Primary schools and parents want a cheap science kit that a child can build in an afternoon and then see working: a wooden balance car robot. It is a small robot figure that rides between two large wheels and stays upright. It should rock back visibly when it starts, settle as it gathers speed, and right itself after running into a wall. It must stand upright with the power off too. There is no radio and no programming, and the child should be able to see every working part and explain it.

We make components on our own lines and tooling, and we buy standard electrical items. The kit sells at the low end, so cost matters more than refinement. It is used indoors on smooth school floors and is often picked up by the figure's head.

| Need | Target or limit |
|---|---|
| Volume | 20,000 a year |
| Size standing, all included | 100 mm wide, 110 mm long, 145 mm high at most |
| Mass with cells | 130 g at most |
| Supply | two AA cells (IEC LR6), 3 V, 1.5 W at most |
| Running time | 8 hours on a set of alkaline cells |
| Righting | from any forward or backward lean until the head touches the floor, even with the drive stalled |
| Floor clearance while rocking | 4 mm at least |
| Wheels forced until they skid | 0.022 N m at their axle, no slip or damage |
| Assembly by the child | hands and one small cross-head screwdriver; no glue, no soldering |
| Toy safety | EN 71-1 and EN 62115 |

# The design

### What keeps it upright

A gyroscope with a controller could balance the toy, but it needs a sensor, a board and a program, and it falls over when switched off. A weight hung below the axle needs none of that. I hang a cradle on the wheel axle and put the heavy items at the bottom.

The two cells weigh 47 g and lie 36 mm below the axle: 0.047 × 9.81 × 36 = 16.6 mN m with the cradle swung 90°. The 17 g motor, 16.9 mm down, adds 2.8. The 9 g holder, about 33 mm down, adds 2.9. The wooden frame roughly cancels the figure above the axle, so the righting moment peaks at about 22 mN m.

The cradle can swing 113° forward or 138° back before the head touches. At 138° there is still 22 × sin 138° = 15 mN m to bring it back. The stalled drive must stay below that.

### Fitting the cells between the wheels

The wheels are 100 mm across, so the axle is 50 mm up. Laid fore and aft, a 58 mm holder would have its lower end corners √(29² + 41.8²) = 51 mm from the axle, outside the wheels. It would take 110 mm wheels, the whole length allowed, to keep 4 mm of clearance.

Laid across, the holder fits between side plates 68 mm apart, and the toy is 90.5 mm wide over the wheels. The cells then clear the floor by 6.9 mm at rest. Apart from the head, the lowest point in a full swing is the side plate's rounded corner, 45.4 mm from the axle, which leaves 4.6 mm.

### A drive too weak to throw the cradle over

Motor torque on the wheels reacts on the cradle, and that gives the rocking start. Too much torque would turn the cradle right over. With one gear stage of 5.8 to 1 at 90 % efficiency, the motor may stall at no more than 15 / (5.8 × 0.9) = 2.9 mN m. I choose a 130-size motor with a mild winding: 2.1 mN m stalled, 0.5 mN m rated.

- **At the axle:** 2.1 × 5.8 × 0.9 = 11 mN m stalled and 2.6 mN m rated.
- **Swinging over:** 11 × π/2 = 17 mJ of work by 90°, against the 22 mJ needed to get there. It falls back.
- **Starting:** 11 mN m / 50 mm = 0.22 N of push, half of what makes the wheels skid.
- **Settling:** at the rated 2.6 mN m the cradle leans back only arcsin(2.6 / 22) = 7°. How soon its swing dies out is to be tested.

A second, equal stage would slow the toy, but it would give 2.1 × 5.8² × 0.9² = 57 mN m and throw the cradle round. The price of a single stage is speed: 5,500 / 5.8 = 948 rpm with the wheels lifted.

### Gears that forgive cut wood

The pinion has 10 teeth and the axle gear 58, module 0.5, on 17.2 mm centres. The gear's 15 mm tip radius leaves 2 mm to the figure's back and 2 mm to the strip above. The teeth run with centres from 17.0 to 17.4 mm. The axle's play in its holes uses 0.1 mm of that each way, and the rest is for cutting and fitting.

The pinion is 12 mm long and the gear 2 mm wide, so the gear may be pressed on 2 mm out of place. The motor sits 11° behind the plumb line, 3.3 mm back, and helps offset the figure at the front.

All gears, hubs and the collar are moulded in acetal. At 20,000 sets a year a mould pays better than cutting teeth one gear at a time, and acetal runs dry.

The stalled drive pushes with 11 / 14.5 = 0.8 N at the teeth, and open gears would catch hair. A clear polycarbonate cup closes off both gears and leaves them in view, at the price of one more mould. Its mouth stands 0.7 mm off the teeth, its wall is 0.8 mm thick, and 0.5 mm is left to the figure and the strip. Two pegs press into the right plate, and a disc on the front motor support closes the mouth and keeps the pegs from backing out. Cup and disc sit round the axle, so they hardly change the righting moment.

### A frame held by one kind of screw

The frame is 2.5 mm plywood, cut by laser: no tooling, and a figure of any outline. Glue is ruled out, and loose nuts would be fiddly for a child. Instead each screwed tenon has a 1.6 mm slit, and a 2.3 mm tapping screw cuts its thread in the slit's sides. The tenon ends 0.3 mm below the far face, so the 5 mm head bears on the plate across the 2.5 mm mortise and pulls the shoulder home. Ten 7 mm screws hold the frame, motor and holder.

Sheet thickness varies, so the mortise width is set to each batch as measured.

### Axle, hubs and wheels

The axle is 2 mm steel wire, 83 mm long, cut and chamfered on a cold-heading line, knurled under the gear and nickel plated. It turns in plain 2.2 mm holes in the plates. Half the toy's weight on one hole is 0.54 N, or 0.54 / (2 × 2.5) = 0.1 MPa, too little to crush the wood. Wear is not shown: it lifts the axle away from the pinion, and if a running test takes the centres past 17.4 mm, the holes need bushes. The full 22 N mm in torsion gives 22 / (π × 2³ / 16) = 14 MPa.

A moulded hub is pressed on each end until the axle bottoms in it. That sets the track, and the hubs' bosses hold the cradle between them with 1 mm of end play. Two 4 mm screws join each hub to its wheel. At 11 mN m per wheel and a 6 mm radius, each carries 0.9 N.

### Holding the motor without straps

Two plywood supports press onto the motor's front and rear bosses, 0.1 mm tight, and stand in slots in the floor. The can hangs 0.4 mm above the floor, so only the supports set its height. The battery holder's two screws pass up through the floor into the supports' tenons, so one pair of screws fixes both items.

### Wires that never cross the hinge

Cells, switch and motor all ride on the cradle. The bought holder has a slide switch in the middle of its rear wall, inside the wheels' circle. Its two leads rise through a notch in the floor's rear edge and end in a keyed plug. The socket sits in the rear motor support and is soldered to the motor on the bench. The key fixes the polarity and so the direction of travel.

A short can draw several amps and burn a child, so the strap that links the two cells is a resettable fuse. Any short across the pair has to pass through it. Fresh cells at 1.6 V each stall the motor at 0.5 × 3.2 / 3 = 0.53 A; the fuse carries 0.75 A and trips at 1.5 A. Its 0.2 Ω takes 0.5 × 0.2 = 0.1 V from the stalled motor. My torque sums at 3 V leave that out, but also what fresh cells add: at 3.2 V the stall gives 11 × 3.2 / 3 = 11.7 mN m at the axle, still below 15. Switch, plug and leads bear 1 A or more, almost twice the stall current.

### Building it

1. At our own bench, before packing: press the supports, pinion and socket onto the motor and solder two short leads.
2. Drop the motor into the floor, screw on the holder and plug it in.
3. Fit the left plate and the strip.
4. Press gear and collar on the axle and the gear cover on the right plate. Pass the axle through the front motor support and the left plate, and close with the right plate. The collar keeps a gear in its nominal place off the motor support while the right wheel is off.
5. Screw on the figure, then press on the wheels with their hubs, with the axle's far end backed up so that the collar does not take the push.
6. Snap in the cells from below. They come out the same way.

### Check against the brief

| Target | Verdict |
|---|---|
| 100 × 110 × 145 mm | Met: 90.5 × 100 × 131 mm |
| 130 g | Met by estimate: 110 g |
| 3 V, 1.5 W | Missed on fresh cells: 3.2 V × 0.53 A = 1.7 W stalled, against 3 V × 0.5 A = 1.5 W at the nominal 3 V. It needs a winding that stalls at 0.43 A or less at 3 V, unless the buyer sets the limit at nominal voltage |
| 8 hours | Met by calculation for steady running: about 2 Ah / 0.16 A = 12 h. Stalls draw 0.5 A; the average in play must stay below 2 / 8 = 0.25 A and is to be measured |
| Righting, drive stalled | Partly met, by calculation: 15 against 11.7 mN m on fresh cells lifts the head at the worst lean, but the cradle hangs about 32° back until the stall ends. Any stalled drive tilts it somewhat, so I ask the buyer: will this lean do at a wall? |
| 4 mm clearance | Met: 4.6 mm |
| 0.022 N m | Axle and hub screws are lightly loaded, and so are the teeth: 22 / 14.5 = 1.5 N, or 1.5 / (2 × 0.5 × 0.2) = 8 MPa in acetal that yields near 60; the grip of the press fits is to be tested |
| Child's assembly | Screws, plug and cells suit it; pressing the gear, collar, hubs and gear cover on by hand is to be tested, and what proves too stiff needs an easier bore or hole |
| EN 71-1, EN 62115 | To be tested |
| Low cost | Not costed; moulds and bought items must be priced before release |

These weak spots stay open:

- The toy is quick, an estimated 3.4 m/s on a long floor, and cannot steer. The buyer has yet to say whether that suits a classroom.
- A gap of 0.5 mm stays round the gear cover's mouth, and one of 2.25 mm round the axle in the disc behind it. Whether hair can still reach the teeth is to be tested; if so, the gaps must shrink.
- The stalled motor's warming, estimated at 35 K, must be measured.
- A short across one cell alone, from its solder tag to the link 58 mm away, bypasses the fuse and can still burn a child. Whether loose metal can bridge the two in the built toy is to be tested; if it can, the link needs an insulating cap.
- Lifted by the head, the toy hangs about 18 mm behind the figure and bends its foot joint with 1.08 N × 18 mm = 19 N mm. Whether the joint stays tight is to be tested.
- Tipped flat onto a wheel, the toy stays there.
- Each new batch of motors must be checked for direction of rotation.

design.py (build123d, millimetres) builds the pieces and their assembly, and ends with product, the parts list, where each made piece names the folder of its shop programs. Its other words: bodies: what moves as one, the first standing still; joins: how the copies of a body hold; joints: a tree, each at 0 in the pose drawn; holds_by: the pair that keeps a setting, or hand, or load; flexible: thin and springy; stops: copies that meet at the end of a range; couples: gears, screws, belts and cables; rolls: how it runs on the floor; rocks: how it rocks; cables: drawn only; order: each copy with the way it comes from, and how far; show: about six seconds of the product at work; along: threaded on before the wire is fixed; yearly: how many are made in a year; spec: the ratings, loads, sizes and flows of such a product; drives: what moves each axis.

FILE: design.py
"""Balance car robot: a plywood cradle that hangs between two driven wheels and rights itself by its own weight."""

import math

from build123d import *


# Plywood joints: a tenon in a mortise, drawn tight by a screw that cuts its thread in the tenon's slit
PLY = 2.5  # the shop sets this to each batch of sheet as measured, so that the mortises stay snug
TENON = 8
TENON_L = PLY - 0.3  # ends under the face, so that the screw pulls the shoulder home
MORTISE_PLAY = 0.2  # along the mortise; across it the sheet is snug
SLIT_W, SLIT_L = 1.6, 7.5
PILOT = 1.5  # drilled in a jig
CORNER = 2.5

# Washer-head tapping screws, cross recess PH0
SCREW_D = 2.3
SCREW_PITCH = 0.8
LONG_SCREW = 7
SHORT_SCREW = 4  # through the hub and the whole wheel, to end flush with its outer face
WASHER_D, WASHER_H = 5, 0.5
DOME_D, DOME_H = 3.8, 1.1
RECESS_D, RECESS_W, RECESS_H = 2.6, 0.55, 1.2
SCREW_HOLE = 2.5

# Wheels: three swept spokes; the angles place the corners of one window
WHEEL_D = 100
RIM = 9.5
SPOKES = 3
TRACK = 88
AXLE_Z = WHEEL_D / 2
SPOKE_ARC = 12  # of the rim that a spoke takes
SPOKE_ROOT = (14.2, 57)  # radius and angle at which a spoke leaves the centre
SPOKE_KNEE = (14.6, -14)  # where its back curls into the centre
SPOKE_BACK_R = 230
HUB_PCD = 12
HUB_SCREW_ANGLE = 21
WHEEL_TURN = {1: -9.5, -1: 76}  # how the right and the left wheel are pressed on

# Gears: module 0.5, 10 teeth drive 58
MODULE = 0.5
PRESSURE_ANGLE = 20
DEDENDUM = 1.35  # modules
PINION_THINNING, GEAR_THINNING = 0.03, 0.12
PINION_TEETH, GEAR_TEETH, HUB_TEETH = 10, 58, 46
PINION_SHIFT = 0.3  # against undercut
RATIO = GEAR_TEETH / PINION_TEETH
MESH_ROOM = 0.05  # the teeth run from 0.2 under these centres to 0.2 over; the axle's play takes 0.1 of that each way
CENTRES = MODULE * ((PINION_TEETH + GEAR_TEETH) / 2 + PINION_SHIFT) + MESH_ROOM
ROOT_R = 0.3 * MODULE
GEAR_W, HUB_W = 2, 1.5
GEAR_L = 5  # over its boss
GEAR_X = 20.5  # the gear's flat face
BOSS_D, BOSS_R = 5, 0.5
PINION_W = 12  # so wide that the gear may sit 2 off its place
PINION_X = 28  # the pinion's free end
PINION_WEB, PINION_CORE = 1.2, 1.8  # the motor's shaft bottoms on the web, and the free end is cored out
HUB_HOLES = 4  # two take screws
HUB_FLOOR = 1.25  # the axle's end bottoms on it
GATE_POCKET_D, GATE_POCKET_H = 2.8, 0.4  # keeps the gate's scar off the wheel
DRAFT = 1

# Gear cover: a clear cup on the right plate; a disc on the front motor support closes its mouth
COVER_WALL, COVER_ROOM, COVER_GAP = 0.8, 0.7, 0.5  # room round the teeth at the mouth, gap from the mouth to the disc
COVER_PEG_D, COVER_PEGS = 3, (12, -10)  # heights from the axle, unequal so that the cover goes on one way only
COVER_HOLE, DISC_HOLE = 3, 6.5  # for the axle; the collar has to pass through the disc

# Axle: a bright rod; the hubs go on it to their floors, and their bosses then hold the cradle between them
AXLE_D = 2
AXLE_L = TRACK - PLY - 2 * HUB_FLOOR
PRESS_BORE = AXLE_D - 0.05  # gear and collar
RIB_BORE, FLUTE_BORE, FLUTE_D, FLUTES = AXLE_D - 0.1, AXLE_D + 0.1, 0.6, 5  # pinion and hubs grip their plain shafts with ribs
AXLE_HOLE = AXLE_D + 0.2
LEAD_IN = 0.3
COLLAR_D, COLLAR_L = 5, 4.5
COLLAR_GAP = 3  # to the left plate, 1 more or less; it keeps the gear off the motor's support while the right wheel is off
END_PLAY = 1  # between the hubs' bosses and the plates

# Motor, size 130
MOTOR_D, MOTOR_FLATS = 20.1, 15.1
MOTOR_L = 25
MOTOR_X = 11.5  # front of the can
MESH_ANGLE = 11  # the motor lies this far behind the plumb line from the axle
MOTOR_Y = CENTRES * math.sin(math.radians(MESH_ANGLE))
MOTOR_Z = AXLE_Z - CENTRES * math.cos(math.radians(MESH_ANGLE))
MOTOR_SHAFT_L, MOTOR_SHAFT_OUT = 38, 10
MOTOR_BOSS_D, MOTOR_BOSS_L = 6.15, 1.7
MOTOR_TAIL_D, MOTOR_TAIL_L, MOTOR_TAIL_FLAT = 10, 2.3, 3.55
CAN_WALL, CAP_L, CAP_WALL = 0.5, 5, 1
TERMINAL_W, TERMINAL_H = 8.5, 1.4
TAG_L, TAG_W, TAG_T = 2.5, 2, 0.2
ARMATURE_D, ARMATURE_L, ARMATURE_Z = 12.8, 9, -5.5
POLES, POLE_W, POLE_SHOE, POLE_GAP = 3, 2.4, 1, 1.6
COIL_W, COIL_END, COIL_R, COIL_CORNER = 5.4, 1.8, (1.8, 4.4), 1
MAGNET_GAP, MAGNET_L, MAGNET_W = 0.4, 12, 12
COMMUTATOR_D, COMMUTATOR_L = 3.2, 5
BUSH_PLAY = 0.04
MOTOR_RPM, MOTOR_RATED, MOTOR_STALL = 5500, 0.0005, 0.0021  # N m at 3 V
MOTOR_AMPS, STALL_AMPS = 0.16, 0.5
MESH_EFFICIENCY = 0.9
CAN_GAP = 0.4  # to the floor: only the two supports set the motor's height

# Cradle; heights are taken from the axle
PLATE_GAP = 68
PLATE_TOP, PLATE_BOTTOM = 22, -42.5
PLATE_NECK, CRADLE_W = 18, 36
PLATE_FLARE = (-11, -20.5)
FLARE_R = 14
FLOOR_Z = MOTOR_Z - MOTOR_FLATS / 2 - CAN_GAP
FLOOR_TOP = FLOOR_Z - AXLE_Z
FLOOR_TENON_Y = 9
APRON, APRON_W, APRON_ROOT_W, APRON_R = 6, 30, 43, 7  # the floor's step for the figure
STRIP_W, STRIP_TOP = 13, 19.5
LEAD_WAY_W, LEAD_WAY_L, LEAD_WAY_X = 4.5, 4, -28  # both leads are laid into this notch in the floor's rear edge

# Motor supports: one is pressed on each boss of the motor, and the holder's two screws draw their tenons down into the floor
SUPPORT_W, SUPPORT_H = 20, 16
REAR_SUPPORT_H = 21.5
SEAT_PRESS = 0.1  # on the motor's bosses, on the socket and on the gear cover's pegs
SUPPORT_PLAY = 0.4  # across each mortise, so that both tenons drop in at once
REAR_SUPPORT_X = MOTOR_X - MOTOR_L - PLY  # its outer face

# Figure: its right half, from the middle of its foot
FIGURE_Y = -17  # its back
FIGURE_SCREW_X = 3.8
FIGURE_TENON = 14
HEEL_X, HEEL_W = 11.9, 5.2  # a plain tenon under each corner of the foot
HEEL_L = PLY + LEAD_IN  # it bears on the floor's whole thickness
FOOT, HIP, ARMPIT, SHOULDER, NECK = (15, 0), (15.4, 11), (14, 33.8), (10, 62.6), (8, 73.5)
ELBOW, CUFF, WRIST, THUMB_ROOT = (18.8, 51.3), (24.6, 35.9), (17.6, 32.4), (23.5, 35)
CLAW = [(28.4, 32.9, 4), (28.4, 27, 1.5), (26, 26.6, 1.2), (21, 32.4, 0.7), (22.4, 23.6, 1.2), (17.2, 24, 3.5)]  # corners with their radii
HEAD_W, HEAD_CHIN, HEAD_TOP, HEAD_BULGE, HEAD_R = 41.2, 72.2, 97, 1.8, 5.5
EARS_W, EAR_H, EAR_Y, EAR_R = 51.2, 9.6, 85.7, 3
STALK = [(9, 95), (13.2, 95), (13.4, 102), (10.4, 102)]
KNOB, KNOB_W, KNOB_H = (12.5, 103), 7.8, 5.2

# Open holder for two AA cells (IEC LR6, 13.7 to 14.5 across), sold with its slide switch and leads
CELL_D, CELL_L, CELL_NUB_D, CELL_NUB_L, CELL_R = 14.3, 50.3, 5.1, 1.2, 0.5
HOLDER_L, HOLDER_W, HOLDER_H, HOLDER_WALL, HOLDER_R = 58, 32, 14.5, 1.5, 3.5
HOLDER_X, HOLDER_Y = 2.75, 0.5
CELL_Y, CELL_DEPTH = 7.75, HOLDER_WALL + CELL_D / 2
BAY_D = 14.7  # 0.2 over the largest LR6
MOUTH = 13.2  # between a bay's lugs and the barbs of the middle rib: the smallest cell must spring it by 0.5
LUG_H, LUG_TAPER, LUG_R, NOTCH_H, NOTCH_W, NOTCH_R, END_NOTCH_W = 12.3, 0.8, 4, 6, 16, 1, 4
SEAT_D, SEAT_T = 5.6, 2  # under the screws' heads
RIVET_D, RIVET_HEAD_D, RIVET_HEAD_H, STUD_L = 2, 4, 0.6, 1.5
SPRING_D, SPRING_TIP_D, SPRING_WIRE, SPRING_TURNS, SPRING_SEAT = 8, 3.6, 0.5, 4, 0.3
SPRING_FREE, SPRING_PRESS = 10, 0.2
SOLDER_TAG_L, SOLDER_TAG_T = 5, 0.5
FUSE_L, FUSE_W, FUSE_T = 10, 5, 1  # in the cell link: carries 0.75 A, trips at 1.5 A, 0.2 ohm at most
FENCE_H, FENCE_T, FENCE_HOLE, FENCE_HOLE_DEPTH = 3, 1.2, 1.4, 2.2  # between the two terminals, so that no pin can lie across them
LEAD_D = 1.2

# The holder's slide switch: in the middle of its rear wall, far from both wheels and inside their circle at both ends of its travel
POD_L, POD_OUT, POD_WINDOW = 14, 8, 3.2
SWITCH_L, SWITCH_W, SWITCH_H, SWITCH_TRAVEL = 11, 4.4, 5, 3
LEVER_W, LEVER_OUT, LEVER_IN, LEVER_PLAY = 3, 5, 1, 0.2
SWITCH_PIN_L, SWITCH_PIN_W, SWITCH_PIN_T = 2.5, 0.8, 0.4

# Keyed two-pole connector, PH series: the socket sits in the rear support and bears on the motor's cap, the plug ends the holder's leads
SOCKET_W, SOCKET_T, SOCKET_L, SOCKET_WALL, SOCKET_DEPTH = 5.9, 4.5, 6, 0.5, 4.8
SOCKET_RISE = 9.3  # above the motor's shaft
PIN_PITCH, PIN_W, PIN_OUT, PIN_IN, PIN_RISE = 2, 0.5, 3.4, 3.8, 0.5
PLUG_GRIP, PLUG_KEY, PLUG_PRESS = 2, 1.6, 0.04

LOW = (Align.CENTER, Align.CENTER, Align.MIN)
HIGH = (Align.CENTER, Align.CENTER, Align.MAX)


def polar(radius, angle):
    return radius * math.cos(math.radians(angle)), radius * math.sin(math.radians(angle))


def rounded_outline(corners):
    """A closed outline through (x, y, radius) corners; radius 0 leaves a corner sharp."""
    with BuildSketch() as outline:
        Polygon(*[corner[:2] for corner in corners], align=None)
        for x, y, radius in corners:
            if radius:
                fillet(outline.vertices().sort_by_distance((x, y, 0))[0], radius)
    return outline.sketch


def both_halves(corners):
    """The corners of a right half, from the bottom up, and their mirror images."""
    return corners + [(-x, y, radius) for x, y, radius in reversed(corners)]


def slit_tenon(width=TENON, slits=(0,), length=TENON_L, slit_l=SLIT_L):
    """A tenon that points to +y from its shoulder at y = 0, and the slits that its screws cut into."""
    with BuildSketch() as tenon:
        Rectangle(width, length, align=(Align.CENTER, Align.MIN))
        chamfer(tenon.vertices().group_by(Axis.Y)[-1], LEAD_IN)
    with BuildSketch() as cuts:
        with Locations(*[(x, PLY) for x in slits]):
            Rectangle(SLIT_W, slit_l, align=(Align.CENTER, Align.MAX))
    return tenon.sketch, cuts.sketch


def side_tenons(ys):
    """Where a cross piece has its tenons for the two side plates."""
    return [Location((side * PLATE_GAP / 2, y), -90 * side) for side in (1, -1) for y in ys]


def make_wheel():
    inner = WHEEL_D / 2 - RIM
    start, end = SPOKE_ARC - 90, 360 / SPOKES - 90
    with BuildSketch() as window:
        with BuildLine():
            back = RadiusArc(polar(inner, start), polar(*SPOKE_KNEE), -SPOKE_BACK_R)
            TangentArc(back @ 1, polar(*SPOKE_ROOT), tangent=back % 1)
            Line(polar(*SPOKE_ROOT), polar(inner, end))
            CenterArc((0, 0), inner, start, end - start)
        make_face()
    with BuildPart() as wheel:
        with BuildSketch():
            Circle(WHEEL_D / 2)
            with PolarLocations(0, SPOKES):
                add(window.sketch, mode=Mode.SUBTRACT)
        extrude(amount=PLY)
        with Locations(*WHEEL_PILOTS):
            Hole(PILOT / 2)
    return wheel.part


def make_side_plate():
    outline = rounded_outline(both_halves([(CRADLE_W / 2, PLATE_BOTTOM, CORNER), (CRADLE_W / 2, PLATE_FLARE[1], FLARE_R),
                                           (PLATE_NECK / 2, PLATE_FLARE[0], FLARE_R), (PLATE_NECK / 2, PLATE_TOP, CORNER)]))
    with BuildPart() as plate:
        with BuildSketch():
            add(outline)
            Circle(AXLE_HOLE / 2, mode=Mode.SUBTRACT)
            with Locations(*[(0, y) for y in COVER_PEGS]):  # used in the right plate only; both plates stay alike
                Circle((COVER_PEG_D - SEAT_PRESS) / 2, mode=Mode.SUBTRACT)
            with Locations(*PLATE_MORTISES):
                Rectangle(TENON + MORTISE_PLAY, PLY, mode=Mode.SUBTRACT)
        extrude(amount=PLY)
    return plate.part


def make_floor():
    front = -CRADLE_W / 2
    outline = rounded_outline(both_halves([(APRON_W / 2, front - APRON, APRON_R), (APRON_ROOT_W / 2, front, APRON_R),
                                           (PLATE_GAP / 2, front, 0), (PLATE_GAP / 2, CRADLE_W / 2, 0)]))
    tenon, slit = slit_tenon()
    with BuildPart() as floor:
        with BuildSketch():
            add(outline)
            with Locations(*side_tenons((-FLOOR_TENON_Y, FLOOR_TENON_Y))):
                add(tenon)
                add(slit, mode=Mode.SUBTRACT)
            with Locations((0, FIGURE_Y - PLY / 2)):
                Rectangle(FIGURE_TENON + MORTISE_PLAY, PLY, mode=Mode.SUBTRACT)
                with GridLocations(2 * HEEL_X, 0, 2, 1):
                    Rectangle(HEEL_W + MORTISE_PLAY, PLY, mode=Mode.SUBTRACT)
            with Locations(*[(x, HOLDER_Y) for x in HOLDER_SCREWS]):
                Rectangle(PLY + SUPPORT_PLAY, TENON + MORTISE_PLAY, mode=Mode.SUBTRACT)
            with Locations((LEAD_WAY_X, CRADLE_W / 2)):
                SlotOverall(2 * LEAD_WAY_L, LEAD_WAY_W, rotation=90, mode=Mode.SUBTRACT)
        extrude(amount=PLY)
    return floor.part


def make_cross_strip():
    tenon, slit = slit_tenon()
    with BuildPart() as strip:
        with BuildSketch():
            Rectangle(PLATE_GAP, STRIP_W)
            with Locations(*side_tenons((0,))):
                add(tenon)
                add(slit, mode=Mode.SUBTRACT)
        extrude(amount=PLY)
    return strip.part


def make_figure():
    with BuildSketch() as head:
        with BuildLine():
            low, high = HEAD_CHIN + HEAD_BULGE, HEAD_TOP - HEAD_BULGE
            ThreePointArc((-HEAD_W / 2, low), (0, HEAD_CHIN), (HEAD_W / 2, low))
            Line((HEAD_W / 2, low), (HEAD_W / 2, high))
            ThreePointArc((HEAD_W / 2, high), (0, HEAD_TOP), (-HEAD_W / 2, high))
            Line((-HEAD_W / 2, high), (-HEAD_W / 2, low))
        make_face()
        fillet(head.vertices(), HEAD_R)
    with BuildSketch() as half:
        with BuildLine():
            ThreePointArc(FOOT, HIP, ARMPIT)
            Polyline(ARMPIT, WRIST, THUMB_ROOT, CUFF)
            ThreePointArc(CUFF, ELBOW, SHOULDER)
            Polyline(SHOULDER, NECK, (0, NECK[1]), (0, 0), FOOT)
        make_face()
        add(rounded_outline([(*WRIST, 0), *reversed(CLAW), (*THUMB_ROOT, 0)]))
        Polygon(*STALK, align=None)
        with Locations(KNOB):
            SlotOverall(KNOB_W, KNOB_H)
    tenon, slits = slit_tenon(FIGURE_TENON, (-FIGURE_SCREW_X, FIGURE_SCREW_X))
    heel, _ = slit_tenon(HEEL_W, length=HEEL_L)
    with BuildPart() as figure:
        with BuildSketch():
            add(half.sketch)
            mirror(about=Plane.YZ)
            add(head.sketch)
            with Locations((0, EAR_Y)):
                RectangleRounded(EARS_W, EAR_H, EAR_R)
            add(tenon, rotation=180)
            add(slits, rotation=180, mode=Mode.SUBTRACT)
            with GridLocations(2 * HEEL_X, 0, 2, 1):
                add(heel, rotation=180)
        extrude(amount=PLY)
    return figure.part


def motor_support(openings, height, disc=False):
    """The openings are drawn about the motor's axis; the disc lies round the axle and closes the gear cover."""
    outline = rounded_outline(both_halves([(SUPPORT_W / 2, 0, 0), (SUPPORT_W / 2, height, CORNER)]))
    tenon, slit = slit_tenon(slit_l=SLIT_L - SEAT_T)
    with BuildPart() as support:
        with BuildSketch():
            add(outline)
            if disc:
                with Locations((-MOTOR_Y, AXLE_Z - FLOOR_Z)):
                    Circle(COVER_R + COVER_WALL)
                    Circle(DISC_HOLE / 2, mode=Mode.SUBTRACT)
            with Locations((HOLDER_Y - MOTOR_Y, 0)):  # the laser cuts no blind pilot, so the slit shows at the support's foot
                add(tenon, rotation=180)
                add(slit, rotation=180, mode=Mode.SUBTRACT)
            with Locations((0, MOTOR_Z - FLOOR_Z)):
                add(openings, mode=Mode.SUBTRACT)
        extrude(amount=PLY)
    return support.part


def tail_outline(play=0):
    """The flatted boss at the back of a 130 motor."""
    with BuildSketch() as tail:
        Circle((MOTOR_TAIL_D + play) / 2)
        with Locations((0, -MOTOR_TAIL_FLAT - play / 2)):
            Rectangle(MOTOR_TAIL_D, MOTOR_TAIL_D, align=(Align.CENTER, Align.MAX), mode=Mode.SUBTRACT)
    return tail.sketch


def make_front_support():
    with BuildSketch() as seat:  # for the front boss of a 130 motor
        Circle((MOTOR_BOSS_D - SEAT_PRESS) / 2)
    return motor_support(seat.sketch, SUPPORT_H, disc=True)


def make_rear_support():
    """It seats the motor's flatted rear boss and the socket"""
    tail = tail_outline(-SEAT_PRESS)
    with BuildSketch() as openings:
        add(tail)
        with Locations((0, SOCKET_RISE)):
            Rectangle(SOCKET_W - SEAT_PRESS, SOCKET_T - SEAT_PRESS)
    return motor_support(openings.sketch, REAR_SUPPORT_H)


def tooth_gap(teeth, shift, thinning):
    """The gap between two involute teeth, on +x, open past their tips."""
    pitch = MODULE * teeth / 2
    base = pitch * math.cos(math.radians(PRESSURE_ANGLE))
    outer, root = tip_radius(teeth, shift) + MODULE / 10, pitch - MODULE * (DEDENDUM - shift)
    width = MODULE * (math.pi / 2 - 2 * shift * math.tan(math.radians(PRESSURE_ANGLE))) + thinning

    def involute(radius):
        angle = math.acos(min(base / radius, 1))
        return math.tan(angle) - angle

    def flank(radius):
        return polar(radius, math.degrees(width / (2 * pitch) + involute(radius) - involute(pitch)))

    first = max(base, root)
    with BuildSketch() as gap:
        with BuildLine():
            Spline(*[flank(first + (outer - first) * (k / 5) ** 1.5) for k in range(6)])
            if root < base:
                Line(flank(root), flank(base))
            Line(flank(outer), (outer + MODULE, 0))
            mirror(about=Plane.XZ)
            x, y = flank(root)
            ThreePointArc((x, -y), (root, 0), (x, y))
        make_face()
        fillet(gap.vertices().group_by(Axis.X)[0], ROOT_R)
    return gap.sketch


def tip_radius(teeth, shift):
    return MODULE * (teeth / 2 + 1 + shift)


def press_bore(length):
    """The through bore for a 2 mm shaft, with a lead-in at each mouth."""
    r = PRESS_BORE / 2
    with BuildPart() as bore:
        with BuildSketch(Plane.XZ):
            Polygon((0, 0), (r + LEAD_IN, 0), (r, LEAD_IN), (r, length - LEAD_IN), (r + LEAD_IN, length), (0, length), align=None)
        revolve(axis=Axis.Z)
    return bore.part


def ribbed_bore(depth):
    """A blind bore for a 2 mm shaft, with its mouth at z = 0. The ribs take the interference and flow into the flutes."""
    r = RIB_BORE / 2
    with BuildPart() as bore:
        with BuildSketch():
            Circle(r)
            with PolarLocations((FLUTE_BORE - FLUTE_D) / 2, FLUTES):
                Circle(FLUTE_D / 2)
        extrude(amount=depth)
        Cone(r + LEAD_IN, r - LEAD_IN, 2 * LEAD_IN, align=LOW)
    return bore.part


def spur_gear(teeth, width, length, bore, shift=0, thinning=GEAR_THINNING, holes=0):
    """A tooth lies on +x and the flat face on z = 0; what the length has beyond the teeth is a boss."""
    gap = tooth_gap(teeth, shift, thinning)
    with BuildPart() as gear:
        with BuildSketch():
            Circle(tip_radius(teeth, shift))
            with PolarLocations(0, teeth, 180 / teeth):
                add(gap, mode=Mode.SUBTRACT)
            if holes:
                with PolarLocations(HUB_PCD / 2, holes):
                    Circle(SCREW_HOLE / 2, mode=Mode.SUBTRACT)
        extrude(amount=width)
        if length > width:
            with Locations((0, 0, width)):
                Cone(BOSS_D / 2, BOSS_D / 2 - (length - width) * math.tan(math.radians(DRAFT)), length - width, align=LOW)
            fillet(gear.faces().filter_by(GeomType.CONE).edges().filter_by(GeomType.CIRCLE).sort_by(Axis.Z)[0], BOSS_R)
        add(bore, mode=Mode.SUBTRACT)
    return gear.part


def make_axle_gear():
    return spur_gear(GEAR_TEETH, GEAR_W, GEAR_L, press_bore(GEAR_L))


def make_hub_gear():
    ribbed = ribbed_bore(HUB_L - HUB_FLOOR)
    with BuildPart() as hollows:
        with Locations(Location((0, 0, HUB_L), (180, 0, 0))):
            add(ribbed)
        Cone(GATE_POCKET_D / 2, GATE_POCKET_D / 2 - GATE_POCKET_H, GATE_POCKET_H, align=LOW)
    return spur_gear(HUB_TEETH, HUB_W, HUB_L, hollows.part, holes=HUB_HOLES)


def make_pinion():
    """Its end toward the motor lies on z = 0; each flute lies under a tooth."""
    ribbed, cored = ribbed_bore(PINION_BORE_L), PINION_W - PINION_BORE_L - PINION_WEB
    with BuildPart() as hollows:
        add(ribbed)
        with Locations((0, 0, PINION_W)):
            Cone(PINION_CORE / 2 - cored * math.tan(math.radians(DRAFT)), PINION_CORE / 2, cored, align=HIGH)
    return spur_gear(PINION_TEETH, PINION_W, PINION_W, hollows.part, PINION_SHIFT, PINION_THINNING)


def make_collar():
    with BuildPart() as collar:
        Cone(COLLAR_D / 2 - COLLAR_L * math.tan(math.radians(DRAFT)), COLLAR_D / 2, COLLAR_L, align=LOW)
        add(press_bore(COLLAR_L), mode=Mode.SUBTRACT)
    return collar.part


def make_gear_cover():
    """Its closed end lies on the right plate at z = 0, and its pegs point into the plate. One round holds the axle gear, the other the pinion"""
    taper = COVER_L * math.tan(math.radians(DRAFT))
    rounds = [((0, 0), COVER_R), ((-MOTOR_Y, MOTOR_Z - AXLE_Z), tip_radius(PINION_TEETH, PINION_SHIFT) + COVER_ROOM)]
    with BuildPart() as cover:
        for wall, mode in ((COVER_WALL, Mode.ADD), (0, Mode.SUBTRACT)):
            for at, radius in rounds:
                with Locations((*at, COVER_WALL - wall)):
                    Cone(radius + wall - taper, radius + wall, COVER_L, align=LOW, mode=mode)
        Hole(COVER_HOLE / 2)
        with Locations(*[(0, y) for y in COVER_PEGS]):
            Cylinder(COVER_PEG_D / 2, TENON_L, align=HIGH)
        chamfer(cover.edges().group_by(Axis.Z)[0], LEAD_IN)
    return cover.part


def make_axle():
    """Smooth but for one straight knurl under the gear, which no other piece has to pass; drawn plain"""
    with BuildPart() as axle:
        Cylinder(AXLE_D / 2, AXLE_L)
        chamfer(axle.edges().filter_by(GeomType.CIRCLE), LEAD_IN)
    return axle.part


def can_outline(inset=0):
    with BuildSketch() as outline:
        Circle(MOTOR_D / 2 - inset)
        Rectangle(MOTOR_D, MOTOR_FLATS - 2 * inset, mode=Mode.INTERSECT)
    return outline.sketch


def make_motor_can():
    """Drawn can with its two magnets and front bush."""
    length = MOTOR_L - CAP_L
    with BuildPart() as can:
        extrude(can_outline(), -length)
        fillet(can.faces().sort_by(Axis.Z)[-1].edges(), CAN_WALL)
        extrude(Pos(0, 0, -CAN_WALL) * can_outline(CAN_WALL), -length, mode=Mode.SUBTRACT)
        with BuildSketch(Plane.XY.offset(ARMATURE_Z - ARMATURE_L / 2)):  # magnets
            add(can_outline(CAN_WALL / 2))
            Rectangle(MOTOR_D, MAGNET_W, mode=Mode.INTERSECT)
            Circle(ARMATURE_D / 2 + MAGNET_GAP, mode=Mode.SUBTRACT)
        extrude(amount=MAGNET_L / 2, both=True)
        Cylinder(MOTOR_BOSS_D / 2, MOTOR_BOSS_L, align=LOW)
        chamfer(can.faces().sort_by(Axis.Z)[-1].edges(), LEAD_IN)
        Hole((AXLE_D + BUSH_PLAY) / 2)
    return can.part


def make_motor_cap():
    """Plastic end cap with the rear bush and the terminal block"""
    with BuildPart() as cap:
        extrude(can_outline(), -CAP_L)
        extrude(can_outline(CAP_WALL), CAP_WALL - CAP_L, mode=Mode.SUBTRACT)
        with Locations((0, MOTOR_FLATS / 2, -CAP_L / 2)):
            Box(TERMINAL_W, TERMINAL_H, CAP_L, align=(Align.CENTER, Align.MIN, Align.CENTER))
        extrude(Pos(0, 0, -CAP_L) * tail_outline(), -MOTOR_TAIL_L)
        chamfer(cap.faces().sort_by(Axis.Z)[0].edges(), LEAD_IN)
        Hole((AXLE_D + BUSH_PLAY) / 2)
        with Locations(*BRUSHES):
            add(make_motor_brush(), mode=Mode.SUBTRACT)
    return cap.part


def make_motor_brush():
    """A leaf that lies on the commutator and leaves the terminal block as a solder tag"""
    x, top = (COMMUTATOR_D + BUSH_PLAY) / 2, (MOTOR_FLATS + TERMINAL_H) / 2
    with BuildPart() as brush:
        with BuildSketch():
            with Locations((x, top)):
                Rectangle(TAG_T, top + COMMUTATOR_D / 2, align=(Align.MIN, Align.MAX))
                Rectangle(TERMINAL_W / 2 + TAG_L - x, TAG_T, align=(Align.MIN, Align.MAX))
        extrude(amount=TAG_W / 2, both=True)
    return brush.part


def make_motor_armature():
    """Shaft, three wound poles and commutator"""
    with BuildPart() as armature:
        with Locations((0, 0, MOTOR_SHAFT_OUT)):
            Cylinder(AXLE_D / 2, MOTOR_SHAFT_L, align=HIGH)
        chamfer(armature.edges().filter_by(GeomType.CIRCLE), LEAD_IN)
        middle = Plane.XY.offset(ARMATURE_Z - ARMATURE_L / 2)
        with BuildSketch(middle):
            Circle(ARMATURE_D / 2)
            Circle(ARMATURE_D / 2 - POLE_SHOE, mode=Mode.SUBTRACT)
            with PolarLocations(ARMATURE_D / 2, POLES, 180 / POLES):
                Rectangle(ARMATURE_D / 2, POLE_GAP, mode=Mode.SUBTRACT)
            with PolarLocations(0, POLES):
                Rectangle((ARMATURE_D - POLE_SHOE) / 2, POLE_W, align=(Align.MIN, Align.CENTER))
        extrude(amount=ARMATURE_L / 2, both=True)
        with BuildSketch(middle):
            with PolarLocations(sum(COIL_R) / 2, POLES):
                RectangleRounded(COIL_R[1] - COIL_R[0], COIL_W, COIL_CORNER)
        extrude(amount=ARMATURE_L / 2 + COIL_END, both=True)
        with Locations((0, 0, CAP_WALL - MOTOR_L + LEAD_IN)):
            Cylinder(COMMUTATOR_D / 2, COMMUTATOR_L, align=LOW)
    return armature.part


def make_holder_tray():
    """It hangs from z = 0, open side down. Each cell snaps in between two lugs of its outer wall and the two barbed ends of the middle rib."""
    inside = HOLDER_L - 2 * HOLDER_WALL
    lug_end = inside / 2 - END_NOTCH_W
    bays = [(side * CELL_Y, -CELL_DEPTH) for side in SIDES]
    right, left = (x - HOLDER_X for x in HOLDER_SCREWS)
    end = rounded_outline(both_halves([(HOLDER_W / 2, -HOLDER_H, HOLDER_R), (HOLDER_W / 2, 0, 0)]))
    wall = rounded_outline(both_halves([(NOTCH_W / 2, -NOTCH_H, NOTCH_R), (NOTCH_W / 2 + LUG_TAPER, -LUG_H, CORNER), (lug_end - LUG_TAPER, -LUG_H, LUG_R),
                                        (lug_end, -NOTCH_H, NOTCH_R), (inside / 2, -NOTCH_H, 0), (inside / 2, 0, 0)]))
    rib = rounded_outline(both_halves([(CELL_Y - MOUTH / 2, -LUG_H, LEAD_IN), (CELL_Y - MOUTH / 2, 0, 0)]))
    with BuildPart() as tray:
        with BuildSketch(Plane.YZ):  # trough, whose walls curl round the cells
            Rectangle(HOLDER_W, CELL_DEPTH, align=(Align.CENTER, Align.MAX))
            with Locations((0, -CELL_DEPTH)):
                SlotOverall(HOLDER_W, HOLDER_W - 2 * CELL_Y)
                Rectangle(2 * CELL_Y + MOUTH, HOLDER_W, align=(Align.CENTER, Align.MAX), mode=Mode.SUBTRACT)
        extrude(amount=inside / 2, both=True)
        extrude(Plane.XZ * wall, HOLDER_W, both=True, mode=Mode.INTERSECT)  # finger notches leave two lugs a side
        extrude(Plane.YZ * rib, inside / 2, both=True)
        with BuildSketch(Plane.YZ):
            with Locations(*bays):
                Circle(BAY_D / 2)
        extrude(amount=inside / 2, both=True, mode=Mode.SUBTRACT)
        with Locations(((left + right) / 2, 0, -NOTCH_H)):  # the rib is low from screw to screw
            Box(right - left + SEAT_D, CELL_Y, HOLDER_H, align=HIGH, mode=Mode.SUBTRACT)
        with Locations((left, 0, -SEAT_T), (right, 0, -SEAT_T)):
            Cylinder(SEAT_D / 2, NOTCH_H - SEAT_T, align=HIGH, mode=Mode.SUBTRACT)
            Hole(SCREW_HOLE / 2)
        for x in (-HOLDER_L / 2, inside / 2):
            extrude(Plane.YZ.offset(x) * end, HOLDER_WALL, dir=(1, 0, 0))
        with BuildSketch(Plane.YZ):
            with Locations(*bays):
                Circle(RIVET_D / 2)
        extrude(amount=HOLDER_L, both=True, mode=Mode.SUBTRACT)
        with BuildSketch(Plane.XZ):  # fence between the terminals, which also grips the red lead
            with Locations((-HOLDER_L / 2, 0)):
                Rectangle(FENCE_H, HOLDER_H, align=(Align.MAX, Align.MAX))
                with Locations((-SOLDER_TAG_T - LEAD_D / 2, -FENCE_HOLE_DEPTH)):
                    Circle(FENCE_HOLE / 2, mode=Mode.SUBTRACT)
        extrude(amount=FENCE_T / 2, both=True)
        with Locations((0, HOLDER_W / 2, -NOTCH_H / 2)):  # pod for the switch, with a window for its leads
            Box(POD_L, POD_OUT, NOTCH_H, align=(Align.CENTER, Align.MIN, Align.CENTER))
            Box(SWITCH_L, POD_OUT, SWITCH_W, align=(Align.CENTER, Align.MIN, Align.CENTER), mode=Mode.SUBTRACT)
            Box(POD_L, POD_OUT - SWITCH_H, POD_WINDOW, align=(Align.MAX, Align.MIN, Align.CENTER), mode=Mode.SUBTRACT)
    return tray.part


def rivet(head_d, head_h):
    """Through the holder's end wall from z = 0 down; a tag or the link lies under its outer head."""
    grip = HOLDER_WALL + SOLDER_TAG_T
    with BuildPart() as part:
        Cylinder(head_d / 2, head_h, align=LOW)
        Cylinder(RIVET_D / 2, grip, align=HIGH)
        with Locations((0, 0, -grip)):
            Cone(RIVET_HEAD_D / 2 - RIVET_HEAD_H, RIVET_HEAD_D / 2, RIVET_HEAD_H, align=HIGH)
    return part.part


def make_plus_contact():
    return rivet(RIVET_HEAD_D, STUD_L)


def make_minus_contact():
    """Conical spring on its rivet. The cell presses it down from SPRING_FREE; it is drawn fitted, with its tip SPRING_PRESS into the cell"""
    fitted = HOLDER_L - 2 * HOLDER_WALL - STUD_L - CELL_L
    rise = fitted + SPRING_PRESS - SPRING_SEAT - SPRING_WIRE / 2
    cone = math.degrees(math.atan((SPRING_TIP_D - SPRING_D) / 2 / rise))
    with BuildPart() as contact:
        with BuildLine() as coil:
            Helix(rise / SPRING_TURNS, rise, SPRING_D / 2, center=(0, 0, SPRING_SEAT), cone_angle=cone)
        with BuildSketch(Plane(coil.line @ 0, z_dir=coil.line % 0)):
            Circle(SPRING_WIRE / 2)
        sweep(path=coil.line, is_frenet=True)
        add(rivet(SPRING_D + 2 * SPRING_WIRE, SPRING_SEAT))
    return contact.part


def make_solder_tag():
    with BuildPart() as tag:
        with BuildSketch():
            Circle(RIVET_HEAD_D / 2)
            Rectangle(SOLDER_TAG_L, TAG_W, align=(Align.MIN, Align.CENTER))
            Circle(RIVET_D / 2, mode=Mode.SUBTRACT)
        extrude(amount=SOLDER_TAG_T)
    return tag.part


def make_cell_link():
    """It puts the cells in series at the holder's right end; the strap and the resettable fuse in its middle are drawn as one"""
    with BuildPart() as link:
        with BuildSketch():
            SlotCenterToCenter(2 * CELL_Y, RIVET_HEAD_D)
            with GridLocations(2 * CELL_Y, 0, 2, 1):
                Circle(RIVET_D / 2, mode=Mode.SUBTRACT)
        extrude(amount=SOLDER_TAG_T)
        Box(FUSE_L, FUSE_W, FUSE_T, align=LOW)
    return link.part


def make_slide_switch():
    """Its face lies on z = 0; its sprung contact and its detent are inside"""
    with BuildPart() as switch:
        Box(SWITCH_L, SWITCH_W, SWITCH_H, align=HIGH)
        Box(LEVER_W + SWITCH_TRAVEL, LEVER_W + LEVER_PLAY, LEVER_IN, align=HIGH, mode=Mode.SUBTRACT)
        with Locations((0, 0, -SWITCH_H)):
            with GridLocations(SWITCH_TRAVEL, 0, 2, 1):
                Box(SWITCH_PIN_W, SWITCH_PIN_T, SWITCH_PIN_L, align=HIGH)
    return switch.part


def make_switch_lever():
    with BuildPart() as lever:
        with Locations((0, 0, -LEVER_IN)):
            Box(LEVER_W, LEVER_W, LEVER_IN + LEVER_OUT, align=LOW)
        fillet(lever.faces().sort_by(Axis.Z)[-1].edges(), LEAD_IN)
    return lever.part


def plug_outline(grow):
    """The plug's nose with its key, which runs in a slot of the socket's upper wall."""
    with BuildSketch() as outline:
        Rectangle(SOCKET_W - 2 * SOCKET_WALL + grow, SOCKET_T - 2 * SOCKET_WALL + grow)
        Rectangle(PLUG_KEY, SOCKET_T / 2, align=(Align.CENTER, Align.MIN))
    return outline.sketch


def pin_outlines():
    with BuildSketch() as pins:
        with Locations((-PIN_PITCH / 2, PIN_RISE), (PIN_PITCH / 2, PIN_RISE)):
            Rectangle(PIN_W, PIN_W)
    return pins.sketch


def make_socket():
    """Its back lies on z = 0 and its mouth faces +z; housing and pins are drawn as one"""
    room, pins, floor = plug_outline(0), pin_outlines(), SOCKET_L - SOCKET_DEPTH
    with BuildPart() as socket:
        Box(SOCKET_W, SOCKET_T, SOCKET_L, align=LOW)
        chamfer(socket.faces().sort_by(Axis.Z)[0].edges(), LEAD_IN)
        extrude(Pos(0, 0, floor) * room, SOCKET_DEPTH, mode=Mode.SUBTRACT)
        extrude(Pos(0, 0, -PIN_OUT) * pins, PIN_OUT + floor + PIN_IN)
    return socket.part


def make_plug():
    """Its grip stops on the socket's mouth at z = 0; housing and crimped contacts are drawn as one"""
    nose, pins = plug_outline(PLUG_PRESS), pin_outlines()
    with BuildPart() as plug:
        extrude(nose, -SOCKET_DEPTH)
        chamfer(plug.faces().sort_by(Axis.Z)[0].edges(), LEAD_IN)
        extrude(pins, -SOCKET_DEPTH, mode=Mode.SUBTRACT)
        Box(SOCKET_W, SOCKET_T, PLUG_GRIP, align=LOW)
    return plug.part


def make_cell():
    with BuildPart() as cell:
        Cylinder(CELL_D / 2, CELL_L - CELL_NUB_L, align=LOW)
        fillet(cell.edges().filter_by(GeomType.CIRCLE), CELL_R)
        Cylinder(CELL_NUB_D / 2, CELL_L, align=LOW)
    return cell.part


def cross_recess(top):
    with BuildPart() as recess:
        for plane in (Plane.XZ, Plane.YZ):
            with BuildSketch(plane):
                Polygon((-RECESS_W / 2, top - RECESS_H), (RECESS_W / 2, top - RECESS_H), (RECESS_D / 2, top), (-RECESS_D / 2, top), align=None)
            extrude(amount=RECESS_W / 2, both=True)
    return recess.part


def washer_head_screw(length):
    r, top = SCREW_D / 2, WASHER_H + DOME_H
    recess = cross_recess(top)
    with BuildPart() as screw:
        with BuildSketch(Plane.XZ):
            with BuildLine():
                Polyline((0, top), (0, -length), (r / 2, -length), (r, r / 2 - length), (r, 0), (WASHER_D / 2, 0), (WASHER_D / 2, WASHER_H), (DOME_D / 2, WASHER_H))
                RadiusArc((DOME_D / 2, WASHER_H), (DOME_D / 2 - DOME_H, top), -DOME_H)
                Line((DOME_D / 2 - DOME_H, top), (0, top))
            make_face()
        revolve(axis=Axis.Z)
        add(recess, mode=Mode.SUBTRACT)
    return screw.part


def make_long_screw():
    return washer_head_screw(LONG_SCREW)


def make_short_screw():
    return washer_head_screw(SHORT_SCREW)


def facing(side, x, y, z):
    """A place whose z points along the axle, to the right (1) or the left (-1), and whose y points up."""
    return Plane((x, y, z), x_dir=(0, side, 0), z_dir=(side, 0, 0)).location


def hub_place(side):
    return facing(side, side * WHEEL_X, 0, AXLE_Z) * Rot(0, 0, WHEEL_TURN[side] + HUB_SCREW_ANGLE) * Rot(180, 0, 0)

SIDES = (1, -1)
PLATE_MORTISES = [(0, STRIP_TOP - PLY / 2), (-FLOOR_TENON_Y, FLOOR_TOP - PLY / 2), (FLOOR_TENON_Y, FLOOR_TOP - PLY / 2)]
WHEEL_PILOTS = [polar(HUB_PCD / 2, HUB_SCREW_ANGLE + turn) for turn in (0, 180)]
HOLDER_SCREWS = [MOTOR_X + PLY / 2, REAR_SUPPORT_X + PLY / 2]  # one under each motor support
BRUSHES = [Location((0, 0, -CAP_L / 2), (0, turn, 0)) for turn in (0, 180)]
WHEEL_X = (TRACK - PLY) / 2  # inner face
UNDER_FLOOR = FLOOR_Z - PLY
CELL_Z = UNDER_FLOOR - CELL_DEPTH
BAY_END = HOLDER_L / 2 - HOLDER_WALL
HOLDER_LEFT, HOLDER_RIGHT = HOLDER_X - HOLDER_L / 2, HOLDER_X + HOLDER_L / 2
FRONT_BAY, REAR_BAY = HOLDER_Y - CELL_Y, HOLDER_Y + CELL_Y
CAP_X = MOTOR_X - MOTOR_L + CAP_L
TERMINAL_X, TERMINAL_Y, TERMINAL_Z = CAP_X - CAP_L / 2, (TERMINAL_W + TAG_L) / 2, MOTOR_Z + (MOTOR_FLATS + TERMINAL_H + LEAD_D) / 2
SWITCH_Y, SWITCH_Z = HOLDER_Y + HOLDER_W / 2 + POD_OUT, UNDER_FLOOR - NOTCH_H / 2  # its face
SOCKET_X, SOCKET_Z = MOTOR_X - MOTOR_L, MOTOR_Z + SOCKET_RISE  # its back
HUB_L = WHEEL_X - PLATE_GAP / 2 - PLY - END_PLAY / 2
PINION_BORE_L = MOTOR_X + MOTOR_SHAFT_OUT - (PINION_X - PINION_W)
COVER_L = PLATE_GAP / 2 - MOTOR_X - PLY - COVER_GAP
COVER_R = tip_radius(GEAR_TEETH, 0) + COVER_ROOM  # inside, at the mouth
KNURL = (GEAR_X - GEAR_L + LEAD_IN, GEAR_X - LEAD_IN)

if __name__ == "__main__":
    wheel, plate, hub, cell = make_wheel(), make_side_plate(), make_hub_gear(), make_cell()
    plus, minus, tag, brush = make_plus_contact(), make_minus_contact(), make_solder_tag(), make_motor_brush()
    long_screw, short_screw = make_long_screw(), make_short_screw()
    motor, cap, head_down = facing(1, MOTOR_X, MOTOR_Y, MOTOR_Z), facing(1, CAP_X, MOTOR_Y, MOTOR_Z), Rot(180, 0, 0)
    assembly = Compound(children=[
        Pos(0, 0, UNDER_FLOOR) * make_floor(),  # Floor-1
        *[facing(s, s * PLATE_GAP / 2, 0, AXLE_Z) * plate for s in SIDES],  # Side plate
        Pos(0, 0, AXLE_Z + STRIP_TOP - PLY) * make_cross_strip(),  # Cross strip-1
        Location((0, FIGURE_Y, FLOOR_Z), (90, 0, 0)) * make_figure(),  # Figure-1
        facing(1, MOTOR_X, MOTOR_Y, FLOOR_Z) * make_front_support(),  # Front motor support-1
        facing(1, REAR_SUPPORT_X, MOTOR_Y, FLOOR_Z) * make_rear_support(),  # Rear motor support-1
        motor * make_motor_can(),  # Motor can-1
        cap * make_motor_cap(),  # Motor end cap-1
        *[cap * place * brush for place in BRUSHES],  # Motor terminal
        motor * make_motor_armature(),  # Motor armature-1
        facing(1, PINION_X - PINION_W, MOTOR_Y, MOTOR_Z) * Rot(0, 0, 90 + MESH_ANGLE) * make_pinion(),  # Pinion-1
        facing(1, 0, 0, AXLE_Z) * make_axle(),  # Axle-1
        facing(-1, GEAR_X, 0, AXLE_Z) * Rot(0, 0, 180 / GEAR_TEETH - 90 - MESH_ANGLE) * make_axle_gear(),  # Axle gear-1
        facing(1, COLLAR_GAP - PLATE_GAP / 2, 0, AXLE_Z) * make_collar(),  # Collar-1
        facing(-1, PLATE_GAP / 2, 0, AXLE_Z) * make_gear_cover(),  # Gear cover-1
        *[hub_place(s) * hub for s in SIDES],  # Hub gear
        *[facing(s, s * WHEEL_X, 0, AXLE_Z) * Rot(0, 0, WHEEL_TURN[s]) * wheel for s in SIDES],  # Wheel
        Pos(HOLDER_X, HOLDER_Y, UNDER_FLOOR) * make_holder_tray(),  # Battery holder-1
        *[facing(s, HOLDER_X - s * BAY_END, HOLDER_Y - s * CELL_Y, CELL_Z) * plus for s in SIDES],  # Plus contact
        *[facing(s, HOLDER_X - s * BAY_END, HOLDER_Y + s * CELL_Y, CELL_Z) * minus for s in SIDES],  # Spring contact
        *[facing(-1, HOLDER_LEFT, y, CELL_Z) * Rot(0, 0, 90) * tag for y in (FRONT_BAY, REAR_BAY)],  # Solder tag
        facing(1, HOLDER_RIGHT, HOLDER_Y, CELL_Z) * make_cell_link(),  # Cell link-1
        Location((HOLDER_X, SWITCH_Y, SWITCH_Z), (-90, 0, 0)) * make_slide_switch(),  # Slide switch-1
        Location((HOLDER_X - SWITCH_TRAVEL / 2, SWITCH_Y, SWITCH_Z), (-90, 0, 0)) * make_switch_lever(),  # Switch lever-1
        facing(-1, SOCKET_X, MOTOR_Y, SOCKET_Z) * make_socket(),  # Motor socket-1
        facing(-1, SOCKET_X - SOCKET_L, MOTOR_Y, SOCKET_Z) * make_plug(),  # Battery plug-1
        *[facing(-s, HOLDER_X - s * (BAY_END - STUD_L - CELL_L), HOLDER_Y - s * CELL_Y, CELL_Z) * cell for s in SIDES],  # Cell
        *[facing(s, s * (PLATE_GAP / 2 + PLY), y, AXLE_Z + z) * long_screw for s in SIDES for y, z in PLATE_MORTISES],  # Long screw
        *[Pos(s * FIGURE_SCREW_X, FIGURE_Y - PLY / 2, UNDER_FLOOR) * head_down * long_screw for s in SIDES],  # Long screw
        *[Pos(x, HOLDER_Y, UNDER_FLOOR - SEAT_T) * head_down * long_screw for x in HOLDER_SCREWS],  # Long screw
        *[hub_place(s) * Pos(k * HUB_PCD / 2, 0, HUB_W) * short_screw for s in SIDES for k in SIDES],  # Short screw
    ])


def copies(name, *numbers):
    return [f"{name}-{n}" for n in numbers]


def screw_entry(length):
    return {"bought": f"washer-head tapping screw PWB {SCREW_D} x {length}, cross recess", "material": "steel", "finish": "zinc steel",
            "threads": [{"male": True, "d": SCREW_D, "pitch": -SCREW_PITCH, "from": [0, 0, 0], "to": [0, 0, -length]}]}


def lead(finish, points):
    return {"d": LEAD_D, "finish": finish, "through": [["cradle", list(at), list(way)] for at, way in points]}


MOTOR = f"brushed DC toy motor FA-130 with top tags, 3 V, {MOTOR_AMPS} A, {STALL_AMPS} A stalled, {MOTOR_RPM} rpm"
HOLDER = f"battery holder 2 x AA with 1 A slide switch, leads and 0.75 A resettable fuse as cell link, {HOLDER_L} x {HOLDER_W} x {HOLDER_H}, springs {SPRING_FREE} free, 3 V"
MOTOR_COPIES = ["Motor can-1", "Motor end cap-1", *copies("Motor terminal", 1, 2), "Motor armature-1"]
HOLDER_COPIES = ["Battery holder-1", *copies("Plus contact", 1, 2), *copies("Spring contact", 1, 2), *copies("Solder tag", 1, 2),
                 "Cell link-1", "Slide switch-1", "Switch lever-1"]
UP, DOWN, RIGHT, LEFT, BACK = (0, 0, 1), (0, 0, -1), (1, 0, 0), (-1, 0, 0), (0, 1, 0)
TAG_X, TAG_Z = HOLDER_LEFT - SOLDER_TAG_T - LEAD_D / 2, CELL_Z + SOLDER_TAG_L - LEAD_D
SWITCH_PIN_Y, ON_PIN = SWITCH_Y - SWITCH_H - SWITCH_PIN_L / 2, (SWITCH_PIN_T + LEAD_D) / 2
RED_X, BLACK_X, NOTCH_Y = LEAD_WAY_X - LEAD_D, LEAD_WAY_X + LEAD_D / 4, CRADLE_W / 2 - LEAD_D
RED_Y, BLACK_Y, PIN_Z = MOTOR_Y + PIN_PITCH / 2, MOTOR_Y - PIN_PITCH / 2, SOCKET_Z + PIN_RISE
PLUG_BACK = SOCKET_X - SOCKET_L - PLUG_GRIP
# The holder's leads come up through the floor's notch; their slack stands in a loop behind the figure, clear of axle and gear
RED_WAY = [((TAG_X, FRONT_BAY, TAG_Z), (0, 1, 0.5)), ((TAG_X, HOLDER_Y, UNDER_FLOOR - FENCE_HOLE_DEPTH), BACK), ((RED_X, 11, 19.5), BACK),
           ((RED_X, NOTCH_Y, FLOOR_Z), UP), ((-24, 16.5, 37), (1, 0, 0.8)), ((-12, 15.5, 42), (1, -0.3, 0.1)), ((4, 6, 43.5), RIGHT), ((9.5, 6, 48.5), UP),
           ((4, 6, 53.5), LEFT), ((-26, 5.5, 55), LEFT), ((-32, 5, 49), DOWN), ((-26, RED_Y, PIN_Z), RIGHT), ((PLUG_BACK, RED_Y, PIN_Z), RIGHT)]
BLACK_WAY = [((HOLDER_X + SWITCH_TRAVEL / 2, SWITCH_PIN_Y, SWITCH_Z + ON_PIN), LEFT), ((-6, SWITCH_PIN_Y, SWITCH_Z + ON_PIN), LEFT), ((-22.5, 19.5, 19), LEFT),
             ((BLACK_X, NOTCH_Y, FLOOR_Z), UP), ((-23, 18, 36), (1, 0, 0.8)), ((-12, 17.5, 42), (1, -0.3, 0.1)), ((3, 8, 42.5), RIGHT), ((8, 8, 47.5), UP),
             ((3, 8, 52.5), LEFT), ((-24, 8, 53), LEFT), ((-29, 6, 48), (0, -0.7, -1)), ((-24, BLACK_Y, PIN_Z), RIGHT), ((PLUG_BACK, BLACK_Y, PIN_Z), RIGHT)]
SWITCH_WAY = [((TAG_X, REAR_BAY, TAG_Z), BACK), ((-28, 14, 17), BACK), ((-22.5, 19.5, 17), RIGHT), ((-6, SWITCH_PIN_Y, SWITCH_Z - ON_PIN), RIGHT),
              ((HOLDER_X - SWITCH_TRAVEL / 2, SWITCH_PIN_Y, SWITCH_Z - ON_PIN), RIGHT)]
MOTOR_WAYS = [[((TERMINAL_X, MOTOR_Y + side * PIN_PITCH / 2, PIN_Z), (0, side, 0)), ((TERMINAL_X, MOTOR_Y + side * (TERMINAL_Y + TAG_L / 4), TERMINAL_Z), (0, side, -0.5))]
              for side in SIDES]

product = {
    "name": "Wooden balance car robot toy",
    "yearly": 20000,
    "pieces": {
        "Wheel": {"folder": "wheel", "material": "plywood", "finish": "#f0d964 paint"},
        "Side plate": {"folder": "side_plate", "material": "plywood", "finish": "#b4c6de paint"},
        "Floor": {"folder": "floor", "material": "plywood", "finish": "#c3dcb0 paint"},
        "Cross strip": {"folder": "cross_strip", "material": "plywood", "finish": "#f0d964 paint"},
        "Figure": {"folder": "figure", "material": "plywood", "finish": "#d3d8de paint"},
        "Front motor support": {"folder": "front_support", "material": "plywood", "finish": "plywood"},
        "Rear motor support": {"folder": "rear_support", "material": "plywood", "finish": "plywood"},
        "Axle": {"folder": "axle", "material": "cold-heading steel C10C", "finish": "nickel"},
        "Axle gear": {"folder": "axle_gear", "material": "acetal (POM)", "finish": "#f47426 plastic"},
        "Pinion": {"folder": "pinion", "material": "acetal (POM)", "finish": "#f47426 plastic"},
        "Collar": {"folder": "collar", "material": "acetal (POM)", "finish": "#f47426 plastic"},
        "Gear cover": {"folder": "gear_cover", "material": "clear polycarbonate (PC)", "finish": "#e3eef3 plastic"},
        "Hub gear": {"folder": "hub_gear", "material": "acetal (POM)", "finish": "#ecebe6 plastic"},
        "Motor can": {"bought": MOTOR, "material": "steel", "finish": "zinc steel", "grams": 10.5},
        "Motor end cap": {"bought": MOTOR, "material": "PA6", "finish": "#ecebe6 plastic", "grams": 1},
        "Motor terminal": {"bought": MOTOR, "material": "phosphor bronze", "finish": "copper", "grams": 0.05},
        "Motor armature": {"bought": MOTOR, "material": "steel", "finish": "steel", "grams": 5.4},
        "Battery holder": {"bought": HOLDER, "material": "PP", "finish": "black plastic", "grams": 6.5},
        "Plus contact": {"bought": HOLDER, "material": "brass", "finish": "brass", "grams": 0.25},
        "Spring contact": {"bought": HOLDER, "material": "spring steel, nickel plated", "finish": "nickel", "grams": 0.35, "flexible": True},
        "Solder tag": {"bought": HOLDER, "material": "brass", "finish": "brass", "grams": 0.07},
        "Cell link": {"bought": HOLDER, "material": "nickel", "finish": "nickel", "grams": 0.4},
        "Slide switch": {"bought": HOLDER, "material": "steel", "finish": "zinc steel", "grams": 0.6},
        "Switch lever": {"bought": HOLDER, "material": "acetal (POM)", "finish": "black plastic", "grams": 0.1},
        "Motor socket": {"bought": "keyed connector socket B2B-PH, 2 poles, 2 mm pitch, 2 A", "material": "PA6", "finish": "#ecebe6 plastic", "grams": 0.15},
        "Battery plug": {"bought": "keyed connector plug PHR-2 with crimp contacts, 2 A", "material": "PA6", "finish": "#ecebe6 plastic", "grams": 0.15},
        "Cell": {"bought": "CELL AA", "finish": "#2a3590 paint", "grams": 23.5},
        "Long screw": screw_entry(LONG_SCREW),
        "Short screw": screw_entry(SHORT_SCREW),
    },
    "bodies": {
        "cradle": ["Floor-1"],
        "wheels": ["Axle-1", "Axle gear-1", "Collar-1", *copies("Hub gear", 1, 2), *copies("Wheel", 1, 2), *copies("Short screw", 1, 2, 3, 4)],
        "rotor": ["Motor armature-1", "Pinion-1"],
        "lever": ["Switch lever-1"],
    },
    "joins": [
        *[[pressed, "Axle-1", "press"] for pressed in ("Axle gear-1", "Collar-1", *copies("Hub gear", 1, 2))],
        ["Pinion-1", "Motor armature-1", "press"],
        ["Front motor support-1", "Motor can-1", "press"],
        ["Rear motor support-1", "Motor end cap-1", "press"],
        ["Motor socket-1", "Rear motor support-1", "press"],
        ["Battery plug-1", "Motor socket-1", "press"],
        ["Gear cover-1", "Side plate-1", "press"],
        *[[cell_copy, "Battery holder-1", "snap"] for cell_copy in copies("Cell", 1, 2)],
    ],
    "joints": [
        {"name": "axle", "type": "hinge", "on": "cradle", "moves": "wheels", "at": [0, 0, AXLE_Z], "axis": RIGHT},
        {"name": "motor", "type": "hinge", "on": "cradle", "moves": "rotor", "at": [MOTOR_X, MOTOR_Y, MOTOR_Z], "axis": RIGHT},
        {"name": "switch", "type": "slide", "on": "cradle", "moves": "lever", "at": [HOLDER_X, SWITCH_Y, SWITCH_Z], "axis": RIGHT,
         "range": [0, SWITCH_TRAVEL], "holds_by": ["Switch lever-1", "Slide switch-1"]},  # off at 0; the switch's own detent holds it at each end
    ],
    "stops": [{"joint": "switch", "at": end, "between": ["Switch lever-1", "Slide switch-1"]} for end in (0, SWITCH_TRAVEL)],
    "couples": [{"follows": "motor", "drive": "axle", "ratio": -RATIO, "between": ["Pinion-1", "Axle gear-1"]}],
    "drives": [{"joint": "axle", "by": ["Motor can-1", "Motor armature-1"], "rated": MOTOR_RATED * RATIO * MESH_EFFICIENCY,
                "peak": MOTOR_STALL * RATIO * MESH_EFFICIENCY, "speed": 6 * MOTOR_RPM / RATIO, "brake": False}],
    "rolls": {"along": [0, -1, 0], "wheels": [["axle", "Wheel-1"], ["axle", "Wheel-2"]], "driven_by": "axle"},
    # It has no runners: the cradle swings on the axle until the figure's head meets the ground, and its own weight rights it
    "rocks": {"axis": RIGHT, "centre": [0, 0, AXLE_Z], "range": [-138, 113]},
    # One rail, 3 V from two AA cells in series: 0.05 A idle, 0.16 A running, 0.5 A at the start and stalled; switch, plug and leads (0.14 mm2) bear 1 A or more.
    # Front cell's plus, red lead, plug and socket, motor, socket and plug, black lead, slide switch, short black lead, rear cell's minus; the link, a resettable fuse, joins the cells' other ends.
    # Red goes to the motor's rear tag, marked minus: the pinion then turns clockwise as seen from the right, and the toy runs the way the figure faces
    # The switch is the stop. There is no driver, sensor or brake, and all leads stay on the cradle
    "cables": [
        lead("red plastic", RED_WAY),
        lead("black plastic", BLACK_WAY),
        lead("black plastic", SWITCH_WAY),
        lead("red plastic", MOTOR_WAYS[0]),
        lead("black plastic", MOTOR_WAYS[1]),
    ],
    "order": [
        {"put": ["Floor-1"]},
        # The socket's two short leads are soldered to the motor's tags in this group, on the bench; after it, nothing is soldered or threaded
        {"group": "motor", "steps": [{"put": MOTOR_COPIES}, {"put": ["Rear motor support-1"], "from": LEFT, "travel": 5},
                                     {"put": ["Front motor support-1"], "from": RIGHT, "travel": 12}, {"put": ["Pinion-1"], "from": RIGHT, "travel": 10},
                                     {"put": ["Motor socket-1"], "from": LEFT, "travel": 10}]},
        {"put": ["@motor"], "from": UP, "travel": 20},
        {"put": HOLDER_COPIES, "from": DOWN, "travel": 20},
        {"put": copies("Long screw", 9, 10), "from": DOWN, "travel": 25},
        {"put": ["Battery plug-1"], "from": LEFT, "travel": 8},
        {"put": ["Side plate-2"], "from": LEFT, "travel": 10},
        {"put": ["Cross strip-1"], "from": RIGHT, "travel": 10},
        {"put": copies("Long screw", 4, 5, 6), "from": LEFT, "travel": 10},
        {"group": "axle", "steps": [{"put": ["Axle-1"]}, {"put": ["Axle gear-1"], "from": RIGHT, "travel": 30}, {"put": ["Collar-1"], "from": LEFT, "travel": 20}]},
        {"put": ["@axle"], "from": RIGHT, "travel": 85},
        {"group": "right plate", "steps": [{"put": ["Side plate-1"]}, {"put": ["Gear cover-1"], "from": LEFT, "travel": 5}]},
        {"put": ["@right plate"], "from": RIGHT, "travel": 25},
        {"put": copies("Long screw", 1, 2, 3), "from": RIGHT, "travel": 10},
        {"put": ["Figure-1"], "from": UP, "travel": 10},
        {"put": copies("Long screw", 7, 8), "from": DOWN, "travel": 20},
        {"group": "right wheel", "steps": [{"put": ["Wheel-1"]}, {"put": ["Hub gear-1"], "from": LEFT, "travel": 10}, {"put": copies("Short screw", 1, 2), "from": LEFT, "travel": 10}]},
        {"put": ["@right wheel"], "from": RIGHT, "travel": 10},
        {"group": "left wheel", "steps": [{"put": ["Wheel-2"]}, {"put": ["Hub gear-2"], "from": RIGHT, "travel": 10}, {"put": copies("Short screw", 3, 4), "from": RIGHT, "travel": 10}]},
        {"put": ["@left wheel"], "from": LEFT, "travel": 10},
        {"put": ["Cell-1"], "from": DOWN, "travel": 20},
        {"put": ["Cell-2"], "from": DOWN, "travel": 20},
    ],
    "show": [
        {"move": {"switch": SWITCH_TRAVEL}, "seconds": 0.4},
        {"move": {"axle": 90, "rock": -30}, "seconds": 1.2},
        {"move": {"axle": 300, "rock": 12}, "seconds": 1.4},
        {"move": {"axle": 540, "rock": -12}, "seconds": 1.4},
        {"move": {"axle": 720, "rock": 0}, "seconds": 1.6},
        {"move": {"switch": 0}, "seconds": 0.4},
    ],
    "spec": {"size": [TRACK + PLY, WHEEL_D, FLOOR_Z + KNOB[1] + KNOB_H / 2], "volts": 3, "watts": 1.5,
             "loads": [{"joint": "axle", "newton_metres": 0.022}],  # the wheels skid on the ground
             "grams": 110},
}
